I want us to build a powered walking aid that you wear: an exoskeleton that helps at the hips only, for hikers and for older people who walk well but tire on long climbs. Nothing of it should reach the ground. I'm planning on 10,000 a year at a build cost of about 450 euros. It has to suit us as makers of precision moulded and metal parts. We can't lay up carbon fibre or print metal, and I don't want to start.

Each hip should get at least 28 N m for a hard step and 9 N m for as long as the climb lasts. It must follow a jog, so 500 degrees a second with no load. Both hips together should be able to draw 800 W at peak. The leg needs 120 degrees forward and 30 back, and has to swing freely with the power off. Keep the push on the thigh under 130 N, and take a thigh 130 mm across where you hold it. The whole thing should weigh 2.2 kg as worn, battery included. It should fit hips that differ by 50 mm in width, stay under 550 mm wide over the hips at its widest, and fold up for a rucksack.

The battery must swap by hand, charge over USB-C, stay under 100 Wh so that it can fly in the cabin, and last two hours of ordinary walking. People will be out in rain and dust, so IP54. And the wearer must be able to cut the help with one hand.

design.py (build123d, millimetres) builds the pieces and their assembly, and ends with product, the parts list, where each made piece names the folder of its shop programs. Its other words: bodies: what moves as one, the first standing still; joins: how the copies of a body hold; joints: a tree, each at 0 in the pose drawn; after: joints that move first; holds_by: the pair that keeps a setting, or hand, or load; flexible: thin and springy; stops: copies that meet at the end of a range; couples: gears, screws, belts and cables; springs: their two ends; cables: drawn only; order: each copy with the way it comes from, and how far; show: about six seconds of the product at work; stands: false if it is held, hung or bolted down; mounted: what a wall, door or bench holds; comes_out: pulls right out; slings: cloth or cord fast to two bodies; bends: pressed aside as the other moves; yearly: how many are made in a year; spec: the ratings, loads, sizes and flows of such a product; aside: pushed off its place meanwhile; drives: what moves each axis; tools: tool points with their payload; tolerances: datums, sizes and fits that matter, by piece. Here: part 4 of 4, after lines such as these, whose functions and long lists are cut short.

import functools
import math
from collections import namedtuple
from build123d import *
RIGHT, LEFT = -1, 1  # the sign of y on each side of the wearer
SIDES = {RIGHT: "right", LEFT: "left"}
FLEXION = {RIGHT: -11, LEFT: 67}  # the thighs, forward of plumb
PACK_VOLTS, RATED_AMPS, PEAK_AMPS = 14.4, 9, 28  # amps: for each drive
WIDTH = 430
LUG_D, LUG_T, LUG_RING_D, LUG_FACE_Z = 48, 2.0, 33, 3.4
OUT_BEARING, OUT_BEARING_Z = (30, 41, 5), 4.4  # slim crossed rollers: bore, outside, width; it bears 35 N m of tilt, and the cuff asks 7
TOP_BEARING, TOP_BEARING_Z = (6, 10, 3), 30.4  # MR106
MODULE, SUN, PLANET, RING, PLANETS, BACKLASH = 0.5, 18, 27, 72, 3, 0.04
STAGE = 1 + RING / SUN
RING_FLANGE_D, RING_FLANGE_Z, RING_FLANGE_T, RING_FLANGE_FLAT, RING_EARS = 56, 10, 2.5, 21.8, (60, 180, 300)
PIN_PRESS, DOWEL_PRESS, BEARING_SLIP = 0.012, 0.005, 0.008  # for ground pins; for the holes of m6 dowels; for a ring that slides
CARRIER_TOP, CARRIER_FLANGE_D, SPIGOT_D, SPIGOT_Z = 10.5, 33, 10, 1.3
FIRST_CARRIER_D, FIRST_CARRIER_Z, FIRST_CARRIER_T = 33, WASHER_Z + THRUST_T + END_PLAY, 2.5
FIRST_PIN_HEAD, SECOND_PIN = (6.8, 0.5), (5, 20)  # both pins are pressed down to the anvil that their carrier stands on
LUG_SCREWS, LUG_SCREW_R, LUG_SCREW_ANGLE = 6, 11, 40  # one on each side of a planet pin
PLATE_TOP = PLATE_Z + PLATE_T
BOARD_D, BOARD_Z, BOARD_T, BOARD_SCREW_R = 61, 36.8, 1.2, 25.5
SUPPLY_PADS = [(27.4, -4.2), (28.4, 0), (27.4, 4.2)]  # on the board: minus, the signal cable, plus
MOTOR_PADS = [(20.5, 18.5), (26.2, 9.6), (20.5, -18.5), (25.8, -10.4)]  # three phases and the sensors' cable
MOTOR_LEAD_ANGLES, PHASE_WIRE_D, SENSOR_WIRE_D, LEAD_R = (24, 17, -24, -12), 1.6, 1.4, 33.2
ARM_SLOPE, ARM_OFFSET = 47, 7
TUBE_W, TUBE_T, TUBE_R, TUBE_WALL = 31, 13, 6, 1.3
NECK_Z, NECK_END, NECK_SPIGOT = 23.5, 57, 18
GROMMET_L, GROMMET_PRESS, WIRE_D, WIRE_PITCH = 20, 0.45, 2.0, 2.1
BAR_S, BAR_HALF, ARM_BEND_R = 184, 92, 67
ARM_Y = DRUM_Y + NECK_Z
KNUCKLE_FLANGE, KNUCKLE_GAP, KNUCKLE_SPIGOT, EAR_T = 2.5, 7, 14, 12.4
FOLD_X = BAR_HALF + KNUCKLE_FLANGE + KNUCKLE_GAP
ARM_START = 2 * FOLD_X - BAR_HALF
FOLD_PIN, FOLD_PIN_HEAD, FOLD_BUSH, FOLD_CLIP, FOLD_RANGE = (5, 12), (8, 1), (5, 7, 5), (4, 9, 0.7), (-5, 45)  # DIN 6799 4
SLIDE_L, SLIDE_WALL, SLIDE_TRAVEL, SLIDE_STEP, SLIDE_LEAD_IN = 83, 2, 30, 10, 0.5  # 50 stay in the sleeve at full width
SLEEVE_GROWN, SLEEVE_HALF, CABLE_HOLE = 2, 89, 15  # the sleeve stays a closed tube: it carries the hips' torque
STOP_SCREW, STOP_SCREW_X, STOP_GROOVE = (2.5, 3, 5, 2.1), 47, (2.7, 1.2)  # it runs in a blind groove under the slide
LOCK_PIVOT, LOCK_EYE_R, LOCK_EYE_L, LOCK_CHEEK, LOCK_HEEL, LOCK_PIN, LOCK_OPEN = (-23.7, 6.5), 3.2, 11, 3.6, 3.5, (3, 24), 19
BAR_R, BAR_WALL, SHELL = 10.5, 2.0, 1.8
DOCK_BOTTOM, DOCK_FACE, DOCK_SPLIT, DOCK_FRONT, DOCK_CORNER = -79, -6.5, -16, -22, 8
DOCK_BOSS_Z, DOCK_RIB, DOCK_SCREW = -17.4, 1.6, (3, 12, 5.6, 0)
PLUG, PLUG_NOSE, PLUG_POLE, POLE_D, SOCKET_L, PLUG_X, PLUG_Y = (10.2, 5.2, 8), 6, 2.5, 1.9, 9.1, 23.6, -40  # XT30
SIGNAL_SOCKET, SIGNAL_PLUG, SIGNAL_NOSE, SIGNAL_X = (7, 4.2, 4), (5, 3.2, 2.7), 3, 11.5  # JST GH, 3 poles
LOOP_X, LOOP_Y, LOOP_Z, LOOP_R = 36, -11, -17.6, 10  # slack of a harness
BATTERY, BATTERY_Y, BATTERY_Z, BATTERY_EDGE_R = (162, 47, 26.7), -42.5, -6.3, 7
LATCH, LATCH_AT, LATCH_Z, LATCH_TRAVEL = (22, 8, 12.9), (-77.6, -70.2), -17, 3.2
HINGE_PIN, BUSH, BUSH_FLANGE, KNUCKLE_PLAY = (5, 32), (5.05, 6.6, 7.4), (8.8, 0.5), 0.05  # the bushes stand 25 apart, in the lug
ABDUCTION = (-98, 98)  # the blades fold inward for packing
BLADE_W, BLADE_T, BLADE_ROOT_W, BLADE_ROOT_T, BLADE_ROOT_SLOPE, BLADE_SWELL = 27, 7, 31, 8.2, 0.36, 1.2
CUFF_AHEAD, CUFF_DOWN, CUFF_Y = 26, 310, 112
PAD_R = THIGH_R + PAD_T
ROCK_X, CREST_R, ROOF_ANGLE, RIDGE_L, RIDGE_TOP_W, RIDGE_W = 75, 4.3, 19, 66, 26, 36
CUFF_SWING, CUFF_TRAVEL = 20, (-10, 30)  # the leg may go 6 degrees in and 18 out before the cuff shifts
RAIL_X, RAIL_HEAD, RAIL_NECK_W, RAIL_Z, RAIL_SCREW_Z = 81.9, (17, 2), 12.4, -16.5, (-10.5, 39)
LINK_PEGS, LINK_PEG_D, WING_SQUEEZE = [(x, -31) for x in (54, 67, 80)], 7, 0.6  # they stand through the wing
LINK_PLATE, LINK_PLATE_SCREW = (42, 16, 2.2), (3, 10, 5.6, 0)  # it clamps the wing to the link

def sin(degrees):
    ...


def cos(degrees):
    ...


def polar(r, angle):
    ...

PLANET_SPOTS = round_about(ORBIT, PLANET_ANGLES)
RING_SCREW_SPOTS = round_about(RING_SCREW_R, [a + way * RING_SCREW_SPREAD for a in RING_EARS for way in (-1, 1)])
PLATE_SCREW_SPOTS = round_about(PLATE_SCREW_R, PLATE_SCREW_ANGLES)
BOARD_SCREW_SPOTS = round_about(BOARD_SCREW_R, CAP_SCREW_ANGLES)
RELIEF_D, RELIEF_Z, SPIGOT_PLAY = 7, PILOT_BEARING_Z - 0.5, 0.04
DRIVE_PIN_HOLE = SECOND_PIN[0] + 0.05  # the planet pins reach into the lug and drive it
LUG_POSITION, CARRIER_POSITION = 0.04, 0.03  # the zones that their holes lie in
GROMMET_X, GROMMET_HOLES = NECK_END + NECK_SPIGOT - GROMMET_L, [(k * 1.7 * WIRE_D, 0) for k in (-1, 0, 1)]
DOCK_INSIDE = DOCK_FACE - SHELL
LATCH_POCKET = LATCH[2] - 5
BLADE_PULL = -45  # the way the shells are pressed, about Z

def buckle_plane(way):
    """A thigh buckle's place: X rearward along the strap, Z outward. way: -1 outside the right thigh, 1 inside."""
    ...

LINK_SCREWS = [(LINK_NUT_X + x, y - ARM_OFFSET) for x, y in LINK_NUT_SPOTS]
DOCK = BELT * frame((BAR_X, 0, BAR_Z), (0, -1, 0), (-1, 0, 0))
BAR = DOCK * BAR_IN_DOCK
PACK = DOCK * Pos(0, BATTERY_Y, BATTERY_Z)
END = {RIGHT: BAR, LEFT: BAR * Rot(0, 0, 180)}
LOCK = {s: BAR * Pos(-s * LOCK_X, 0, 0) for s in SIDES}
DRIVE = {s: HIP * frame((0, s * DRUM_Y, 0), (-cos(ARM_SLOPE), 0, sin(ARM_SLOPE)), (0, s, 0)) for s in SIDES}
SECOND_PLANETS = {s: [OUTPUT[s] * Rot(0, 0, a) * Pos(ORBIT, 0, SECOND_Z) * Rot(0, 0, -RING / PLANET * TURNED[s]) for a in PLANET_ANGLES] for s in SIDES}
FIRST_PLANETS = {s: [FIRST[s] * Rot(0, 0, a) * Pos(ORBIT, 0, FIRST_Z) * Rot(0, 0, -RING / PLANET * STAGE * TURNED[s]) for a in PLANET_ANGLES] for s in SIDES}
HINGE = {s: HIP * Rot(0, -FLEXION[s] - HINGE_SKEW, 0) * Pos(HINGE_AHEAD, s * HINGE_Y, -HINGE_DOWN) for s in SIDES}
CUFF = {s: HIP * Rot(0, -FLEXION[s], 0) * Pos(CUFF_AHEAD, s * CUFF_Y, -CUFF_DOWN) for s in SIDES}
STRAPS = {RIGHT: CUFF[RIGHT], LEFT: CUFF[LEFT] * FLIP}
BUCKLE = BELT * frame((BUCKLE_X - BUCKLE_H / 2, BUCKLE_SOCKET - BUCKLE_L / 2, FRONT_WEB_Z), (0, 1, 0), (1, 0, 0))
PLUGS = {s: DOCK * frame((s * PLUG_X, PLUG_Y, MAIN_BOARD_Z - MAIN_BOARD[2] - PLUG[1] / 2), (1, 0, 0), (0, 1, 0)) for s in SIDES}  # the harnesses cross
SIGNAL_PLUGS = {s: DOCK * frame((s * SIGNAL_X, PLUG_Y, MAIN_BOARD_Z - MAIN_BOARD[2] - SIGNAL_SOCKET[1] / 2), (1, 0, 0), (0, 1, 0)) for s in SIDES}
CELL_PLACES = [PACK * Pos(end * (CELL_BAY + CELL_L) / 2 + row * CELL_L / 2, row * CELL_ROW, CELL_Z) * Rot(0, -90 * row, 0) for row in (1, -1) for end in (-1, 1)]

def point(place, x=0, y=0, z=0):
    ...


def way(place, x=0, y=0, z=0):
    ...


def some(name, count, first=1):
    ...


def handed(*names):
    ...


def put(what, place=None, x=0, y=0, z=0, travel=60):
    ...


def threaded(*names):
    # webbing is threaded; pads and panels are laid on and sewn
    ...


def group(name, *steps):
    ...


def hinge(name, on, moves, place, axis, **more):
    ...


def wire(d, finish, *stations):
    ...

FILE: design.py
def harness(s):
    """Plus, the signal cable and minus: from the main board round a loop, which the width slide draws on, then through bar, fold, arm and neck to the drive board."""
    slide, arm, end, drive, bend = f"{SIDES[s]} slide", f"{SIDES[s]} arm", END[s], DRIVE[s], ARM_Y - ARM_BEND_R
    lanes = lambda k: (k * WIRE_PITCH, GROMMET_HOLES[k + 1][0], *SUPPLY_PADS[1 - k])
    return [wire(WIRE_D, finish,
                 ("frame", *((PLUGS[s], (-k * PLUG_POLE, 0, PLUG[2])) if k else (SIGNAL_PLUGS[s], (0, 0, SIGNAL_PLUG[2]))), (0, 0, 1)),
                 *[("frame", DOCK, (s * (LOOP_X + (LOOP_R - s * k * WIRE_PITCH) * cos(a)), LOOP_Y + (LOOP_R - s * k * WIRE_PITCH) * sin(a), LOOP_Z), (-s * sin(a), cos(a), 0)) for a in (-90, 0, 90)],
                 ("frame", end, (0, (k + 1.5) * WIRE_PITCH, -(SLEEVE_GROWN + TUBE_T) / 2), (1, 0, 0.7)),
                 ("frame", end, (18, (k + 1.5) * WIRE_PITCH, -1), (1, 0, 0)),
                 (slide, end, (BAR_HALF - KNUCKLE_SPIGOT, y, 0), (1, 0, 0)),
                 (slide, end, (BAR_HALF + 4, y, 0), (1, 0, 0)),
                 (arm, end, (ARM_START - 4, y, 0), (1, 0, 0)),
                 *[(arm, end, (bend + ARM_BEND_R * sin(a), y, ARM_BEND_R * (cos(a) - 1)), (cos(a), 0, -sin(a))) for a in (0, 45, 90)],
                 *[(arm, drive, (NECK_END + NECK_SPIGOT - x, s * ARM_OFFSET - hole_y, NECK_Z), (-1, 0, 0)) for x in (-2, GROMMET_L + 2)],
                 (arm, drive, (LEAD_R + 3.2 * WIRE_D, -y, NECK_Z - 1.3), (-1, 0, 0)),
                 (arm, drive, (LEAD_R, -y, PLATE_TOP - 1), (0, 0, 1)),
                 (arm, drive, (pad_x, pad_y, BOARD_Z - WIRE_D / 2), (-1, 0, 0.5)))
            for k, finish in zip((-1, 0, 1), ("#c0281e plastic", "#d8c23c plastic", "black rubber")) for y, hole_y, pad_x, pad_y in [lanes(k)]]


def motor_leads(s):
    """From the winding and the Hall board, under the rotor's rim, up behind the wire guard and through the back plate."""
    arm, drive, bend, low = f"{SIDES[s]} arm", DRIVE[s], 3.05 * PHASE_WIRE_D, 11.1
    return [wire(d, finish,
                 (arm, spoke, (LEAD_R - bend - bend * sin(dip), 0, low + bend - bend * cos(dip)), (cos(dip), 0, -sin(dip))),
                 (arm, spoke, (LEAD_R - bend, 0, low), (1, 0, 0)),
                 (arm, spoke, (LEAD_R, 0, low + bend), (0, 0, 1)),
                 (arm, spoke, (LEAD_R, 0, PLATE_TOP - 1), (0, 0, 1)),
                 (arm, drive, (*pad, BOARD_Z - d / 2), (*(Vector(*pad) - Vector(*polar(LEAD_R, angle))).to_tuple()[:2], 2)))
            for angle, pad, (d, dip, finish) in zip(MOTOR_LEAD_ANGLES, MOTOR_PADS, [(PHASE_WIRE_D, 46, "#2a55b0 plastic")] * 3 + [(SENSOR_WIRE_D, 24, "white plastic")]) for spoke in [drive * Rot(0, 0, angle)]]


def stops(joint, ends, *pairs):
    return [{"joint": joint, "at": end, "between": list(pair)} for end, pair in zip(ends, pairs * 2)]


HIP_RANGE = (-160, 140)  # from plumb: 300 degrees, for folding; a walker uses -30 to 120
HIP_TO_FOLD = {"arm": -90, "blade": 40}  # where the hip stands while either is folded in
MOTOR_RATED, MOTOR_PEAK, GEAR_EFFICIENCY = 0.45, 1.43, 0.9
HIP_SPEED = round(math.degrees(PACK_VOLTS * PEAK_AMPS / MOTOR_PEAK) / STAGE ** 2)  # without load
RATED_TORQUE, PEAK_TORQUE = (round(torque * STAGE ** 2 * GEAR_EFFICIENCY, 1) for torque in (MOTOR_RATED, MOTOR_PEAK))

def side_of(s):
    """Bodies, joins, joints, couples, stops and steps of one side."""
    side, Side, n = SIDES[s], SIDES[s].title(), list(SIDES).index(s)
    one, many = lambda name: f"{name}-{n + 1}", lambda name, count: some(name, count, n * count + 1)
    housing, lug, cap, link, outer, inner, wing = (f"{Side} {name}-1" for name in ("housing", "lug", "cap", "belt link", "outer shell", "inner shell", "wing"))
    slide, arm, ring, stator, plate, carrier, sun, first, shaft, bell, magnets, leaf, slider, cross, thigh_plate, strap = map(one, (
        "Width slide", "Arm", "Ring gear", "Stator", "Back plate", "Output carrier", "Second sun", "First carrier", "Rotor shaft", "Rotor bell", "Magnet ring", "Hinge leaf", "Slider", "Cuff cross", "Thigh plate", "Thigh strap"))
    knuckles, fold_pins, fold_bushes, clips, bushes, liners = (many(name, 2) for name in ("Knuckle", "Fold pin", "Fold bush", "Fold clip", "Hinge bush", "Fold grommet"))
    pins_1, pins_2, planets_1, planets_2, cages, planet_bushes = (many(name, PLANETS) for name in ("First planet pin", "Second planet pin", "First planet", "Second planet", "Needle cage", "Planet bush"))
    (plate_2, plate_1), rod, cup = many("Thrust plate", 2), one("Encoder rod"), one("Magnet cup")
    top, pilot, out = ([one(f"{name} bearing {ring_} ring") for ring_ in ("outer", "inner")] for name in ("Top", "Pilot", "Output"))
    dowels, ring_screws, plate_screws, motor = many("Ring dowel", len(RING_EARS)), many("Ring screw", len(RING_SCREW_SPOTS)), many("Plate screw", len(PLATE_SCREW_SPOTS)), [stator, one("Winding"), one("Hall board")]
    drive_screws, controls = many("Drive screw", len(BOARD_SCREW_SPOTS)), ["Button-1", "Light guide-1"] if s == RIGHT else []
    ladder, hook, release, loops = one("Ladder buckle"), one("Hook buckle"), one("Hook release"), [one("Outer loop"), one("Inner loop")]
    panels = [one(name) for name in handed("pad panel")]
    link_plate, link_washers, link_screws, peg_screws = one("Link plate"), many("Link washer", len(LINK_SCREWS)), many("Link screw", len(LINK_SCREWS)), many("Link plate screw", len(LINK_PEGS))
    panel, tab_, binding, webbing_, stay, keeper = f"{Side} belt panel-1", f"{Side} belt tab-1", f"{Side} wing binding-1", one("Front webbing"), one("Window stay"), one("Webbing keeper")
    drive, end, pin, cuff = DRIVE[s], END[s], HINGE[s], CUFF[s]
    b = lambda name: f"{side} {name}"

    bodies = {
        b("lock"): [one("Lock lever"), one("Lock spring")],
        b("slide"): [slide, knuckles[0], liners[0], fold_pins[0], fold_bushes[0], clips[0]],
        b("arm"): [arm, knuckles[1], liners[1], fold_pins[1], fold_bushes[1], clips[1], housing, link, one("Link nut"), *link_washers, *link_screws, link_plate, *peg_screws, one("Grommet"), out[0], one("Bearing shim"), one("Output seal"), ring, *dowels, *ring_screws,
                   *motor, one("Wire guard"), plate, top[0], one("Wave washer"), *plate_screws, *drive_screws, one("Thermal pad"), one("Drive board"), one("Cap seal"), cap, *many("Cap screw", 3), *controls],
        b("output"): [lug, carrier, *pins_2, plate_2, out[1], one("Bearing spacer"), *many("Lug screw", LUG_SCREWS), rod, cup, one("Output magnet"), pilot[0], *bushes],
        b("first carrier"): [first, sun, *pins_1, plate_1, one("Thrust washer")],
        b("rotor"): [shaft, bell, magnets, top[1], pilot[1]],
        **{b(f"first planet {k + 1}"): [planets_1[k], planet_bushes[k]] for k in range(PLANETS)},
        **{b(f"second planet {k + 1}"): [planets_2[k], cages[k]] for k in range(PLANETS)},
        b("blade"): [outer, inner, leaf, one("Hinge pin"), *many("Tang screw", 2), one("Nut strip"), one("Blade tip"), one("Rail"), *many("Rail screw", 2)],
        b("slider"): [slider, one("Swivel washer"), one("Swivel screw")],
        b("cross"): [cross],
        b("cuff"): [thigh_plate, one("Front pad"), one("Rear pad"), one("Pad binding"), *panels, *loops, strap, ladder, hook, release],
    }
    pairs = {
        "glue": [(knuckles[0], slide), (knuckles[1], arm), (housing, arm), (stator, ring), (one("Output seal"), housing), (magnets, bell), (one("Wire guard"), housing),
                 (one("Thermal pad"), plate), (leaf, outer), (leaf, inner), (one("Nut strip"), inner), (one("Blade tip"), outer), (one("Link nut"), arm), (one("Lock spring"), one("Lock lever")), *[(c, cap) for c in controls],
                 (one("Front pad"), thigh_plate), (one("Pad tape"), "Lumbar pad-1")],  # both pads pull off: they hold by hook and loop
        "press": [(one("Lock pin"), "Dock-1"), *zip(fold_bushes, knuckles), (one("Grommet"), housing), (out[0], housing), *[(p, housing) for p in dowels], *[(p, carrier) for p in pins_2],
                  (pilot[0], carrier), (rod, carrier), (cup, rod), (one("Output magnet"), cup), (top[1], shaft), (bell, shaft), (sun, first), *[(p, first) for p in pins_1],
                  *zip(planet_bushes, planets_1), (one("Hinge pin"), leaf), *[(bush, lug) for bush in bushes],
                  (one("Drive plug"), one("Drive socket")), (one("Signal plug"), one("Signal socket"))],  # the plugs go in and out by hand
        "weld": [(outer, inner)],  # by laser, along both seams, which are then dressed
        "solder": [(one("Drive socket"), "Main board-1"), (one("Signal socket"), "Main board-1")],
        "snap": [*zip(liners, knuckles), *zip(clips, fold_pins)],
        "sew": [(strap, one("Rear pad")), (wing, one("Pad tape")), (one("Pad binding"), one("Rear pad")), *[(p, wing) for p in (panel, tab_, binding, stay, keeper, webbing_)],
                *[(p, strap) for p in panels],  # they are tacked to the pad above and below it
                (wing, "Back band-1"),  # it turns round the window's edge, and its tail holds on the lining by hook and loop
                (loops[0], thigh_plate), (loops[1], thigh_plate), (loops[0], ladder), (loops[1], hook), (strap, hook),  # the webbing goes round a bar and is sewn to itself
                (strap, ladder), (webbing_, "Buckle socket-1" if s == RIGHT else "Buckle plug-1")],  # it is drawn tight through the buckle's bars, which hold it by friction
    }
    on_axis = lambda name, on, place, **more: hinge(b(name), b(on), b(name), place, (0, 0, -s), **more)
    swing, to_fold = [-CUFF_SWING, CUFF_SWING], lambda what: {b("hip"): HIP_TO_FOLD[what] - FLEXION[s]}
    joints = [
        hinge(b("lock"), "frame", b("lock"), LOCK[s] * Pos(0, *LOCK_PIVOT), (1, 0, 0), range=[0, LOCK_OPEN], holds_by=[one("Lock spring"), "Dock-1"]),
        {"name": b("width"), "type": "slide", "on": "frame", "moves": b("slide"), "at": point(end, STOP_SCREW_X), "axis": way(end, 1), "range": [0, SLIDE_TRAVEL], "after": {b("lock"): LOCK_OPEN}, "holds_by": [one("Lock lever"), slide]},
        hinge(b("fold"), b("slide"), b("arm"), end * Pos(FOLD_X, 0, 0), (0, 1, 0), range=list(FOLD_RANGE), after=to_fold("arm"), holds_by="load"),  # the belt draws the arm to the hip
        hinge(b("hip"), b("arm"), b("output"), drive * Pos(0, 0, OUT_BEARING_Z + OUT_BEARING[2] / 2), (0, 0, -s), range=[limit - FLEXION[s] for limit in HIP_RANGE]),
        on_axis("rotor", "arm", drive * Pos(0, 0, TOP_BEARING_Z)),
        on_axis("first carrier", "arm", drive * Pos(0, 0, FIRST_CARRIER_Z)),
        *[on_axis(f"first planet {k + 1}", "first carrier", place) for k, place in enumerate(FIRST_PLANETS[s])],
        *[on_axis(f"second planet {k + 1}", "output", place) for k, place in enumerate(SECOND_PLANETS[s])],
        hinge(b("abduction"), b("output"), b("blade"), pin, (s, 0, 0), range=list(ABDUCTION), after=to_fold("blade"), holds_by="load"),  # it swings free on greased bushes; only the thigh guides it
        {"name": b("cuff slide"), "type": "slide", "on": b("blade"), "moves": b("slider"), "at": point(cuff, RAIL_X), "axis": way(cuff, z=1), "range": list(CUFF_TRAVEL), "holds_by": "load"},  # the thigh holds it there; taken off, it drops onto the blade's tip
        hinge(b("cuff swivel"), b("slider"), b("cross"), cuff * Pos(ROCK_X, 0, 0), (1, 0, 0), range=swing, holds_by="load"),
        hinge(b("cuff rock"), b("cross"), b("cuff"), cuff * Pos(ROCK_X, 0, 0), (0, 0, 1), range=swing, holds_by="load"),
    ]
    mesh = lambda follows, driver, ratio, *between: {"follows": b(follows), "drive": b(driver), "ratio": ratio, "between": list(between), "planet": True}
    couples = [
        *[mesh(f"second planet {k + 1}", "hip", -RING / PLANET, planets_2[k], ring) for k in range(PLANETS)],
        mesh("first carrier", "hip", STAGE, sun, planets_2[0]),
        *[mesh(f"first planet {k + 1}", "first carrier", -RING / PLANET, planets_1[k], ring) for k in range(PLANETS)],
        mesh("rotor", "first carrier", STAGE, shaft, planets_1[0]),
    ]
    ends = [
        *stops(b("lock"), (0, LOCK_OPEN), (one("Lock lever"), "Dock-1")),
        *stops(b("width"), (0, SLIDE_TRAVEL), (slide, one("Stop screw"))),
        *stops(b("fold"), FOLD_RANGE, knuckles),
        *stops(b("abduction"), ABDUCTION, (leaf, lug)),
        *stops(b("cuff slide"), CUFF_TRAVEL, (slider, one("Blade tip")), (slider, one("Rail"))),
        *stops(b("cuff swivel"), swing, (cross, slider)),
        *stops(b("cuff rock"), swing, (thigh_plate, slider)),
    ]
    down, up = lambda what: put(what, drive, z=1), lambda what: put(what, drive, z=-1)
    turned = Rot(*pin.orientation)
    from_thigh = lambda what, travel=30: put(what, cuff, -1, travel=travel)
    groups = [
        group(b("carrier"), put(carrier), down(pins_2), down(rod), down(pilot), down(plate_2)),  # the rod is pressed in from a guide sleeve, and runs true within 0.05
        *[group(b(f"planet {k + 1}"), put(planets_1[k]), down(planet_bushes[k])) for k in range(PLANETS)],
        group(b("first stage"), put(first), up(sun), down(plate_1), *[down("@" + b(f"planet {k + 1}")) for k in range(PLANETS)], down(pins_1)),
        group(b("rotor"), put(shaft), down(bell), down(top), up(magnets)),
        group(b("magnet"), put(cup), down(one("Output magnet"))),
        group(b("cap"), put(cap), *[put(c, drive, y=1, travel=12) for c in controls]),
        group(b("arm"), put(arm), put(one("Link nut"), drive, -1)),
        group(b("lug"), put(lug), *[{"put": [bush], "path": [point(turned, -end_ * (BUSH[2] + 0.5)), point(turned, -end_ * (BUSH[2] + 0.5), 0, -20)]} for bush, end_ in zip(bushes, (-1, 1))]),
        *[group(b(f"knuckle {k + 1}"), put(knuckles[k]), put(fold_bushes[k], end, y=1 - 2 * k)) for k in (0, 1)],
        # Both gear stages and the output bearing are packed with lithium grease as they go in. The harness comes with its plugs and grommet on; its bare ends go in through the neck
        group(b("drive"), put(housing), down(one("Bearing shim")), down(out), down(dowels), down(ring), up(ring_screws), down("@" + b("carrier")), up(one("Bearing spacer")), up(one("Output seal")), up("@" + b("lug")),
              up(many("Lug screw", LUG_SCREWS)), put(one("Grommet"), drive, 1, travel=20), down(motor), down(one("Wire guard")), down(cages), down(planets_2), down(one("Thrust washer")), down("@" + b("first stage")),
              down("@" + b("rotor")), down("@" + b("magnet")), down(one("Wave washer")), down(plate), down(plate_screws), down(one("Thermal pad")), down(one("Drive board")), down(drive_screws),
              down(one("Cap seal")), down("@" + b("cap")), up(many("Cap screw", 3)), put("@" + b("arm"), drive, 1), put("@" + b("knuckle 2"), end, -1), put(liners[1], end, -1)),
        group(b("slide"), put(slide), put("@" + b("knuckle 1"), end, 1)),
        group(b("thigh plate"), put(thigh_plate), from_thigh(cross)),
        group(b("blade"), put(inner), put(outer, pin, cos(BLADE_PULL), -s * sin(BLADE_PULL), travel=120)),
        group(b("leg"), put("@" + b("blade")), put(leaf, pin, -BLADE_ROOT_SLOPE, z=1), put(many("Tang screw", 2), pin, y=-s, travel=15),
              put(one("Nut strip"), cuff, z=-1, travel=90), from_thigh(one("Rail")), from_thigh(many("Rail screw", 2)), put(slider, cuff, z=-1, travel=90), put(one("Blade tip"), cuff, z=-1),
              from_thigh("@" + b("thigh plate")), from_thigh(one("Swivel washer")), from_thigh(one("Swivel screw")), *threaded(loops[0]), put(ladder, STRAPS[s] * buckle_plane(-1).location, z=1),
              *threaded(loops[1]), put([hook, release], STRAPS[s] * buckle_plane(1).location, z=1), from_thigh(one("Front pad")), *threaded(strap, one("Rear pad"), one("Pad binding"), *panels)),
    ]
    return {
        "bodies": bodies, "joins": [[*pair, word] for word, list_ in pairs.items() for pair in list_], "joints": joints, "couples": couples, "stops": ends, "groups": groups,
        "slide in": [put("@" + b("slide"), end, 1, travel=100), put(one("Stop screw"), end, z=-1, travel=30)],  # the slide is greased
        "lock on": [put(one("Lock lever"), BAR, z=1), put(one("Lock pin"), end, 1), put(one("Lock spring"), end, 1)],
        # The plugs have come through arm and knuckle, and now go through the slide into the dock. For service, arm and drive come off the same way
        "limb on": [put(liners[0], end, 1), put("@" + b("drive"), end, 1), put(fold_pins[0], end, y=-1), put(fold_pins[1], end, y=1), put(clips, end, z=1),
                    put("@" + b("leg"), pin, z=-1, travel=15), put(one("Hinge pin"), pin, 1)],
        "belt on": [up(link), up(link_washers), up(link_screws), *threaded(wing, binding, panel, tab_, stay, keeper), put(one("Pad tape"), DOCK, z=-1), up(link_plate), up(peg_screws)],  # each wing is sewn up beforehand
        "slings": [[wing, "frame", b("arm")]],
        "drives": [{"joint": b("hip"), "by": [stator, magnets], "rated": RATED_TORQUE, "peak": PEAK_TORQUE, "speed": HIP_SPEED, "brake": False}],
    }


TWO_SIDES = [side_of(s) for s in SIDES]


def each(key):
    return [item for side in TWO_SIDES for item in side[key]]


def made(material, finish, *names, **more):
    return {name: {"folder": name.lower().replace(" ", "_"), "material": material, "finish": finish, **more} for name in names}


def bought(what, material, finish, **grams):
    return {name.replace("_", " "): {"bought": what, "material": material, "finish": finish, "grams": g} for name, g in grams.items()}


def sunk_screw(d, length, grams):
    return {"bought": f"countersunk thread-forming screw for plastics {d} x {length}, stainless", "material": "stainless steel 304", "finish": "stainless steel", "grams": grams,
            "threads": [{"male": True, "d": d, "pitch": -1.34, "from": [0, 0, -2], "to": [0, 0, -length]}]}


def drive_pattern(spigot, fit, pin_hole, z, zone):
    """Lug and output carrier seat on one face and centre on the spigot; the three pins' holes are placed from that, so that any lug goes onto any carrier."""
    centre, holes = [spigot / 2, 0, LUG_FACE_Z - 1], [[x, y, z] for x, y in PLANET_SPOTS]
    return {"general": "ISO 2768-mK", "datums": [[0, SPIGOT_D / 2 + 1, LUG_FACE_Z], centre, holes[0]],
            "features": [{"at": centre, "size": fit, "position": zone}, *[{"at": spot, "d": pin_hole, "size": "H7", "position": zone} for spot in holes]]}


CELLS, CELL_RINGS, CELL_TABS, BRIDGE_TABS = some("Cell", 4), some("Cell ring", 4), some("Cell tab", 4), some("Bridge tab", 2)
BATTERY_COPIES = ["Battery case-1", "Battery lid-1", "Port cap-1", "Pack board-1", "Battery socket-1", *CELLS, *CELL_RINGS, *CELL_TABS, *BRIDGE_TABS]
MOTOR = "frameless outer-rotor motor 57 x 10, bore 42, 24 slots 28 poles, magnets N42SH, 14.4 V, 0.45 N m, 1.43 N m peak at 28 A, with three linear Hall sensors and thermistor"
GRAPHITE, BLACK = "#35363a paint", "#232326 plastic"

product = {
    "name": "Hip assist walking exoskeleton",
    "yearly": 10000,
    "pieces": {
        **made("PA6-GF30", BLACK, "Dock", "Lumbar plate", "Thigh plate", "Rail", "Blade tip", "Link plate"),
        **made("PA6", "#d9d4c4 plastic", "Wire guard"),
        **made("aluminium 5083-H111", "#232326 paint", *handed("outer shell", "inner shell")),  # it keeps its yield beside the welds
        **made("PA6-GF30", "#34363a plastic", "Lock lever", *handed("belt link")),
        **made("PA6", "#2a2a30 plastic", *handed("cap")),
        **made("acetal (POM)", BLACK, "Slider", "Battery guide", "Key guide", "Latch", "Magnet cup"),
        **made("PC-ABS V0", BLACK, "Battery case", "Battery lid"),
        **made("PC", "clear", "Light guide"),
        **made("TPE", "#e8692c plastic", "Button"),
        **made("silicone", "#b9a6c8 plastic", "Thermal pad"),
        **made("rubber EPDM", "black rubber", "Grommet", "Fold grommet", "Port cap"),
        **made("felt", "#77746c plastic", "Output seal"),
        **made("aluminium AlSi10MnMg-T6", GRAPHITE, *handed("housing")),  # die-cast under vacuum, so that it can be heat-treated
        **made("aluminium A380", "aluminium", "Back plate", "Rotor bell", "Cuff cross"),
        **made("aluminium 6061-T6", GRAPHITE, "Arm"),
        **made("aluminium 6061-T6", "black anodised aluminium", "Crossmember"),
        **made("aluminium 7075-T6", "black anodised aluminium", "Width slide"),
        **made("aluminium 7075-T6", "aluminium", "Output carrier", "Bearing spacer"),
        **made("stainless steel 420", GRAPHITE, "Knuckle", "Hinge leaf", *handed("lug")),
        **made("case-hardening steel 16MnCr5", "ground steel", "First planet", "Second planet", "Second sun", "First planet pin"),
        **made("alloy steel 42CrMo4", "ground steel", "Rotor shaft", "Ring gear"),
        **made("sintered steel", "steel", "First carrier"),
        **made("stainless steel 304", "stainless steel", "Link nut"),
        **made("aluminium 6061-T6", "aluminium", "Nut strip"),
        **made("spring steel", "steel", "Latch spring", "Thrust plate", "Thrust washer"),
        **made("stainless spring steel 301", "stainless steel", "Bearing shim"),
        **made("stainless spring steel 301", "stainless steel", "Lock spring", flexible=True),
        **made("phosphor bronze", "bronze", "Hinge bush"),
        **made("stainless steel 316", "ground steel", "Encoder rod"),  # not magnetic
        **made("copper", "copper", "Cell tab", "Bridge tab"),
        **made("FR4", "green plastic", "Drive board", "Main board", "Pack board"),
        **made("foam", "#17171b plastic", "Lumbar pad"),  # faced with mesh
        **made("fabric", "#17171b plastic", "Front pad", "Rear pad", *handed("wing")),  # a laminate of cloth and foam
        **made("fabric", "#1b1b1d plastic", "Outer loop", "Inner loop", "Thigh strap", "Back band", "Front webbing", "Pad tape", "Window stay", "Webbing keeper", "Pad binding", *handed("wing binding")),
        **made("fabric", "#9a9da6 plastic", *handed("pad panel")),
        **made("fabric", "#5e5e64 plastic", *handed("belt panel")),
        **made("fabric", "#e8692c plastic", *handed("belt tab")),
        **bought(MOTOR, "electrical steel", "steel", Stator=48, Magnet_ring=35),
        **bought(MOTOR, "copper", "copper", Winding=36),
        **bought(MOTOR, "FR4", "green plastic", Hall_board=0.3),
        **bought("slim crossed roller bearing CRBT305A, 30 x 41 x 5, C 1.77 kN, C0 1.97 kN", "bearing steel", "ground steel", Output_bearing_outer_ring=14, Output_bearing_inner_ring=6.7),
        **bought("ball bearing MR106-ZZ, 6 x 10 x 3", "bearing steel", "ground steel", Top_bearing_outer_ring=0.5, Top_bearing_inner_ring=0.3),
        **bought("ball bearing 684-ZZ, 4 x 9 x 4", "bearing steel", "ground steel", Pilot_bearing_outer_ring=0.7, Pilot_bearing_inner_ring=0.3),
        **bought("wrapped composite bush 4 x 5.5 x 3", "mild steel strip with sintered bronze and PTFE lining", "tin-plated steel", Planet_bush=0.25),
        **bought("needle roller and cage bearing K 5 x 8 x 10", "bearing steel", "ground steel", Needle_cage=0.9),
        **bought("wrapped composite bush 5 x 7 x 5", "mild steel strip with sintered bronze and PTFE lining", "tin-plated steel", Fold_bush=0.7),
        **bought("hardened dowel pin 5 m6 x 20, steel, ISO 8734", "hardened steel", "ground steel", Second_planet_pin=3.1),
        **bought("hardened dowel pin 3 m6 x 6, steel, ISO 8734", "hardened steel", "ground steel", Ring_dowel=0.33),
        **bought("hardened dowel pin 5 m6 x 32, stainless, ISO 8734", "stainless steel 420", "ground steel", Hinge_pin=4.8),
        **bought("hardened headed hinge pin 5 g6 x 12 with a groove for DIN 6799 4, stainless", "stainless steel 420", "ground steel", Fold_pin=2.1),
        **bought("slotted spring pin ISO 8752 3 x 24, stainless", "stainless spring steel 301", "stainless steel", Lock_pin=0.8),
        **bought("disc magnet 4 x 1, magnetised across, neodymium", "neodymium", "nickel", Output_magnet=0.09),
        **bought("high-drain lithium-ion cell 21700, 3.6 V, 5 Ah, 60 A pulse", "steel can", "#3f7f6a plastic", Cell=70),
        **bought("self-adhesive insulating ring for 21700 cells, 20 x 11 x 0.3", "card", "#5d7f5a plastic", Cell_ring=0.07),
        **bought("battery blade connector, 5 blades, 30 A, 60 A for 2 s, plug", "PA6 and plated copper", "black plastic", Dock_connector=2.5),
        **bought("battery blade connector, 5 blades, 30 A, 60 A for 2 s, socket with a closed back", "PA6 and plated copper", "black plastic", Battery_socket=3),
        **bought("keyed board socket XT30PW-M, 15 A, 30 A peak", "PA6 and plated brass", "black plastic", Drive_socket=1.2),
        **bought("keyed cable plug XT30U-F, 15 A, 30 A peak", "PA6 and plated brass", "black plastic", Drive_plug=1.1),
        **bought("keyed board socket JST GH, 3 poles, 1 A", "PA9T and plated bronze", "white plastic", Signal_socket=0.15),
        **bought("keyed cable plug JST GH, 3 poles, 1 A", "PBT and plated bronze", "white plastic", Signal_plug=0.1),
        **bought("ladder buckle 38 mm, acetal, black", "acetal", BLACK, Ladder_buckle=4),
        **bought("quick-release strap hook 20 mm", "acetal", BLACK, Hook_buckle=5),
        **bought("quick-release strap hook 20 mm", "acetal", "#f07a45 plastic", Hook_release=0.4),
        **bought("side-release buckle 38 mm, acetal, black", "pom", "black plastic", Buckle_socket=6.4, Buckle_plug=5.6),
        **bought("large or penny washer ISO7093 M3, 9 x 0.8, stainless", "stainless steel 304", "stainless steel", Swivel_washer=0.35, Link_washer=0.35),
        "Fold clip": {"bought": "DIN6799 4", "material": "stainless spring steel 301", "flexible": True},
        "Wave washer": {"bought": "wave spring washer for bearing MR106, 9.8 x 8 x 0.1, 5 N", "material": "spring steel", "finish": "bright steel", "grams": 0.02, "flexible": True},
        "Cap seal": {"bought": "ORING 70x1", "material": "rubber NBR"},
        "Lug screw": {"bought": "ISO10642 M3x10"},  # all machine screws go in with thread locker
        "Ring screw": {"bought": "ISO4762 M2.5x5"},  # its head is seated in sealant
        "Plate screw": {"bought": "ISO4762 M1.6x5"},
        "Tang screw": {"bought": "ISO7380 M3x5", "finish": "blackened steel"},
        "Rail screw": {"bought": "ISO10642 M2.5x8"},
        "Bar screw": {"bought": "ISO7380 M3x4", "finish": "blackened steel"},  # it clamps plastic, and is tightened to 0.3 N m only: 500 N, where its thread bears 870
        "Bar washer": {"bought": "ISO7089 M3", "finish": "blackened steel"},
        "Stop screw": {"bought": "ISO7045 M2.5x3"},
        "Drive screw": {"bought": "ISO7045 M2x5"},
        "Cap screw": {"bought": "TAPPING 2.2x25"},  # its head is seated in sealant
        "Dock screw": sunk_screw(*DOCK_SCREW[:2], 0.55),
        "Guide screw": {"bought": "TAPPING 2.2x6.5"},
        "Main board screw": {"bought": "TAPPING 2.2x6.5"},
        "Link screw": {"bought": "ISO7045 M3x8"},
        "Link plate screw": sunk_screw(*LINK_PLATE_SCREW[:2], 0.45),
        "Swivel screw": {"bought": "TAPPING 2.9x9.5"},
    },
    "bodies": {"frame": ["Dock-1"], "latch": ["Latch-1"], "battery": BATTERY_COPIES, **TWO_SIDES[0]["bodies"], **TWO_SIDES[1]["bodies"]},
    "joins": [
        *each("joins"), ["Dock connector-1", "Main board-1", "solder"],
        ["Battery socket-1", "Battery case-1", "glue"], ["Battery socket-1", "Battery lid-1", "glue"],  # bedded in sealant all round
        ["Port cap-1", "Battery case-1", "glue"],
        ["Battery lid-1", "Battery case-1", "weld"], ["Battery socket-1", "Pack board-1", "solder"], *[[cell, "Battery case-1", "glue"] for cell in CELLS], *[[*pair, "glue"] for pair in zip(CELL_RINGS, CELLS)],
        *[[strip, "Pack board-1", "solder"] for strip in CELL_TABS + BRIDGE_TABS], *[[strip, cell, "weld"] for strip, cell in (*zip(CELL_TABS, CELLS), *zip(BRIDGE_TABS * 2, CELLS))],
    ],
    "joints": [
        {"name": "latch", "type": "slide", "on": "frame", "moves": "latch", "at": point(DOCK, *LATCH_AT, DOCK_INSIDE), "axis": way(DOCK, z=-1), "range": [0, LATCH_TRAVEL]},
        {"name": "battery", "type": "slide", "on": "frame", "moves": "battery", "at": point(PACK), "axis": way(PACK, y=-1), "range": [0, BATTERY[1]], "after": {"latch": LATCH_TRAVEL}, "comes_out": True, "holds_by": ["Latch-1", "Battery lid-1"]},
        *each("joints"),
    ],
    "stops": [*stops("latch", (0, LATCH_TRAVEL), ("Latch-1", "Dock-1"), ("Latch-1", "Lumbar plate-1")), *stops("battery", (0,), ("Battery lid-1", "Dock-1")), *each("stops")],
    "couples": each("couples"),
    "slings": each("slings"),
    "bends": [[spring, "Dock-1"] for spring in some("Lock spring", 2)],
    "springs": [{"copy": "Latch spring-1", "from": ["frame", point(DOCK, *LATCH_AT, DOCK_FRONT + SHELL)], "to": ["latch", point(DOCK, *LATCH_AT, LATCH_Z + LATCH_POCKET)]}],
    "drives": each("drives"),
    "tolerances": {"Output carrier": drive_pattern(SPIGOT_D - SPIGOT_PLAY, "h7", SECOND_PIN[0] - DOWEL_PRESS, LUG_FACE_Z + 1, CARRIER_POSITION),
                   **{lug: drive_pattern(SPIGOT_D, "H7", DRIVE_PIN_HOLE, LUG_FACE_Z - 1, LUG_POSITION) for lug in handed("lug")}},
    # Pack: four cells, 14.4 V (12 to 16.8), 60 A for a second, through its fuses and protection MOSFETs to the dock's blades. USB-C wakes it, and charges it through the same MOSFETs, 3.5 A from 0 to 45 C;
    # a second protector stops the charger at 4.35 V a cell.
    # Main board: 14.4 V through the cut-off switch and a 20 A fuse for each drive to two XT30 sockets; 3.3 V, 0.5 A for the radio controller, inertial unit, barometer and CAN.
    # Each harness: plus and minus of 1.3 mm2 in FEP (28 A peak, 9 A rated), and a signal cable with the twisted CAN pair and the button's wire, to the drive board.
    # Drive board: six MOSFETs to three phases of 0.8 mm2 (28 A peak), with a shunt and amplifier each; 3.3 V, 0.2 A for its controller, the output's angle sensor,
    # and, by the sensors' cable, the rotor's three Hall sensors and the winding's thermistor.
    # The button and lights are on the right drive board. The button's wire goes to the main board's on/off chip, which switches all rails: a new hold of a second starts the drives, and while they run the first press cuts them
    # without any controller. So does the watchdog; a fault or silence on CAN opens the cut-off switch. The hips then swing free.
    # Harness and motor leads are soldered to the drive board on the bench, where no plug fits under the cap
    "cables": [cable for s in SIDES for cable in harness(s) + motor_leads(s)],
    "tools": [{"on": f"Thigh plate-{n + 1}", "at": point(CUFF[s], PAD_R), "payload_kg": 3} for n, s in enumerate(SIDES)],  # the rated torque, as lift at the thigh
    "order": [
        *each("groups"),
        group("main board", put("Main board-1"), put("Dock connector-1", DOCK, z=1), put(some("Drive socket", 2) + some("Signal socket", 2), DOCK, z=-1)),
        *[group(cell.lower(), put(cell), put(ring, place, z=1)) for cell, ring, place in zip(CELLS, CELL_RINGS, CELL_PLACES)],
        group("cell pack", put("Pack board-1"), put("Battery socket-1", PACK, y=1), put(CELL_TABS + BRIDGE_TABS, PACK, z=1), *[put("@" + cell.lower(), PACK, z=1) for cell in CELLS]),
        group("battery", put("Battery case-1"), put("@cell pack", PACK, z=-1), put("Battery lid-1", PACK, z=-1), put("Port cap-1", PACK, y=-1)),
        put("Dock-1"), put("Crossmember-1", DOCK, z=-1), put(some("Bar washer", 4), BAR, z=1), put(some("Bar screw", 4), BAR, z=1), *each("slide in"), *each("lock on"),
        put(["Battery guide-1", "Key guide-1"], DOCK, z=1), put(some("Guide screw", 4), DOCK, z=-1), put("@main board", DOCK, z=-1), put(some("Main board screw", 4), DOCK, z=-1), *each("limb on"),
        {"put": some("Drive plug", 2) + some("Signal plug", 2), "path": [[(PLUG_NOSE + 1) * v for v in way(DOCK, y=1)], [30 * v for v in way(DOCK, z=-1)]]},
        put("Latch-1", DOCK, z=-1), put("Latch spring-1", DOCK, z=-1), put("Lumbar plate-1", DOCK, z=-1), put(some("Dock screw", 4), DOCK, z=-1),
        *threaded("Back band-1"), *each("belt on"), put("Lumbar pad-1", DOCK, z=-1),
        *threaded("Front webbing-1"), put(["Buckle socket-1", "Buckle plug-1"], BUCKLE, z=1), *threaded("Front webbing-2"),
        {**put("@battery", PACK, y=-1), "aside": {"Latch-1": [LATCH_TRAVEL * v for v in way(DOCK, z=-1)]}},
    ],
    "show": [
        {"move": {"right hip": 75, "left hip": -78}, "seconds": 1.3},
        {"move": {"right hip": 0, "left hip": 0}, "seconds": 1.3},
        {"move": {"right hip": 110, "left hip": -95, "right cuff slide": 15}, "seconds": 1.3},
        {"move": {"right hip": -15, "left hip": 35, "right cuff slide": 0, "left cuff slide": 15}, "seconds": 1.3},
        {"move": {"right hip": 0, "left hip": 0, "left cuff slide": 0, "right abduction": 45}, "seconds": 1},
        {"move": {"right abduction": 0}, "seconds": 0.8},
    ],
    "stands": False,
    "mounted": ["Lumbar pad-1"],  # on the wearer's back
    "spec": {"grams": 2200, "size": [None, WIDTH, None], "volts": PACK_VOLTS, "watts": 800, "ip": 54,
             "loads": [{"on": "Thigh plate-1", "newtons": round(1000 * PEAK_TORQUE / CUFF_DOWN), "way": way(CUFF[RIGHT], 1), "at": point(CUFF[RIGHT], PAD_R)}]},
}
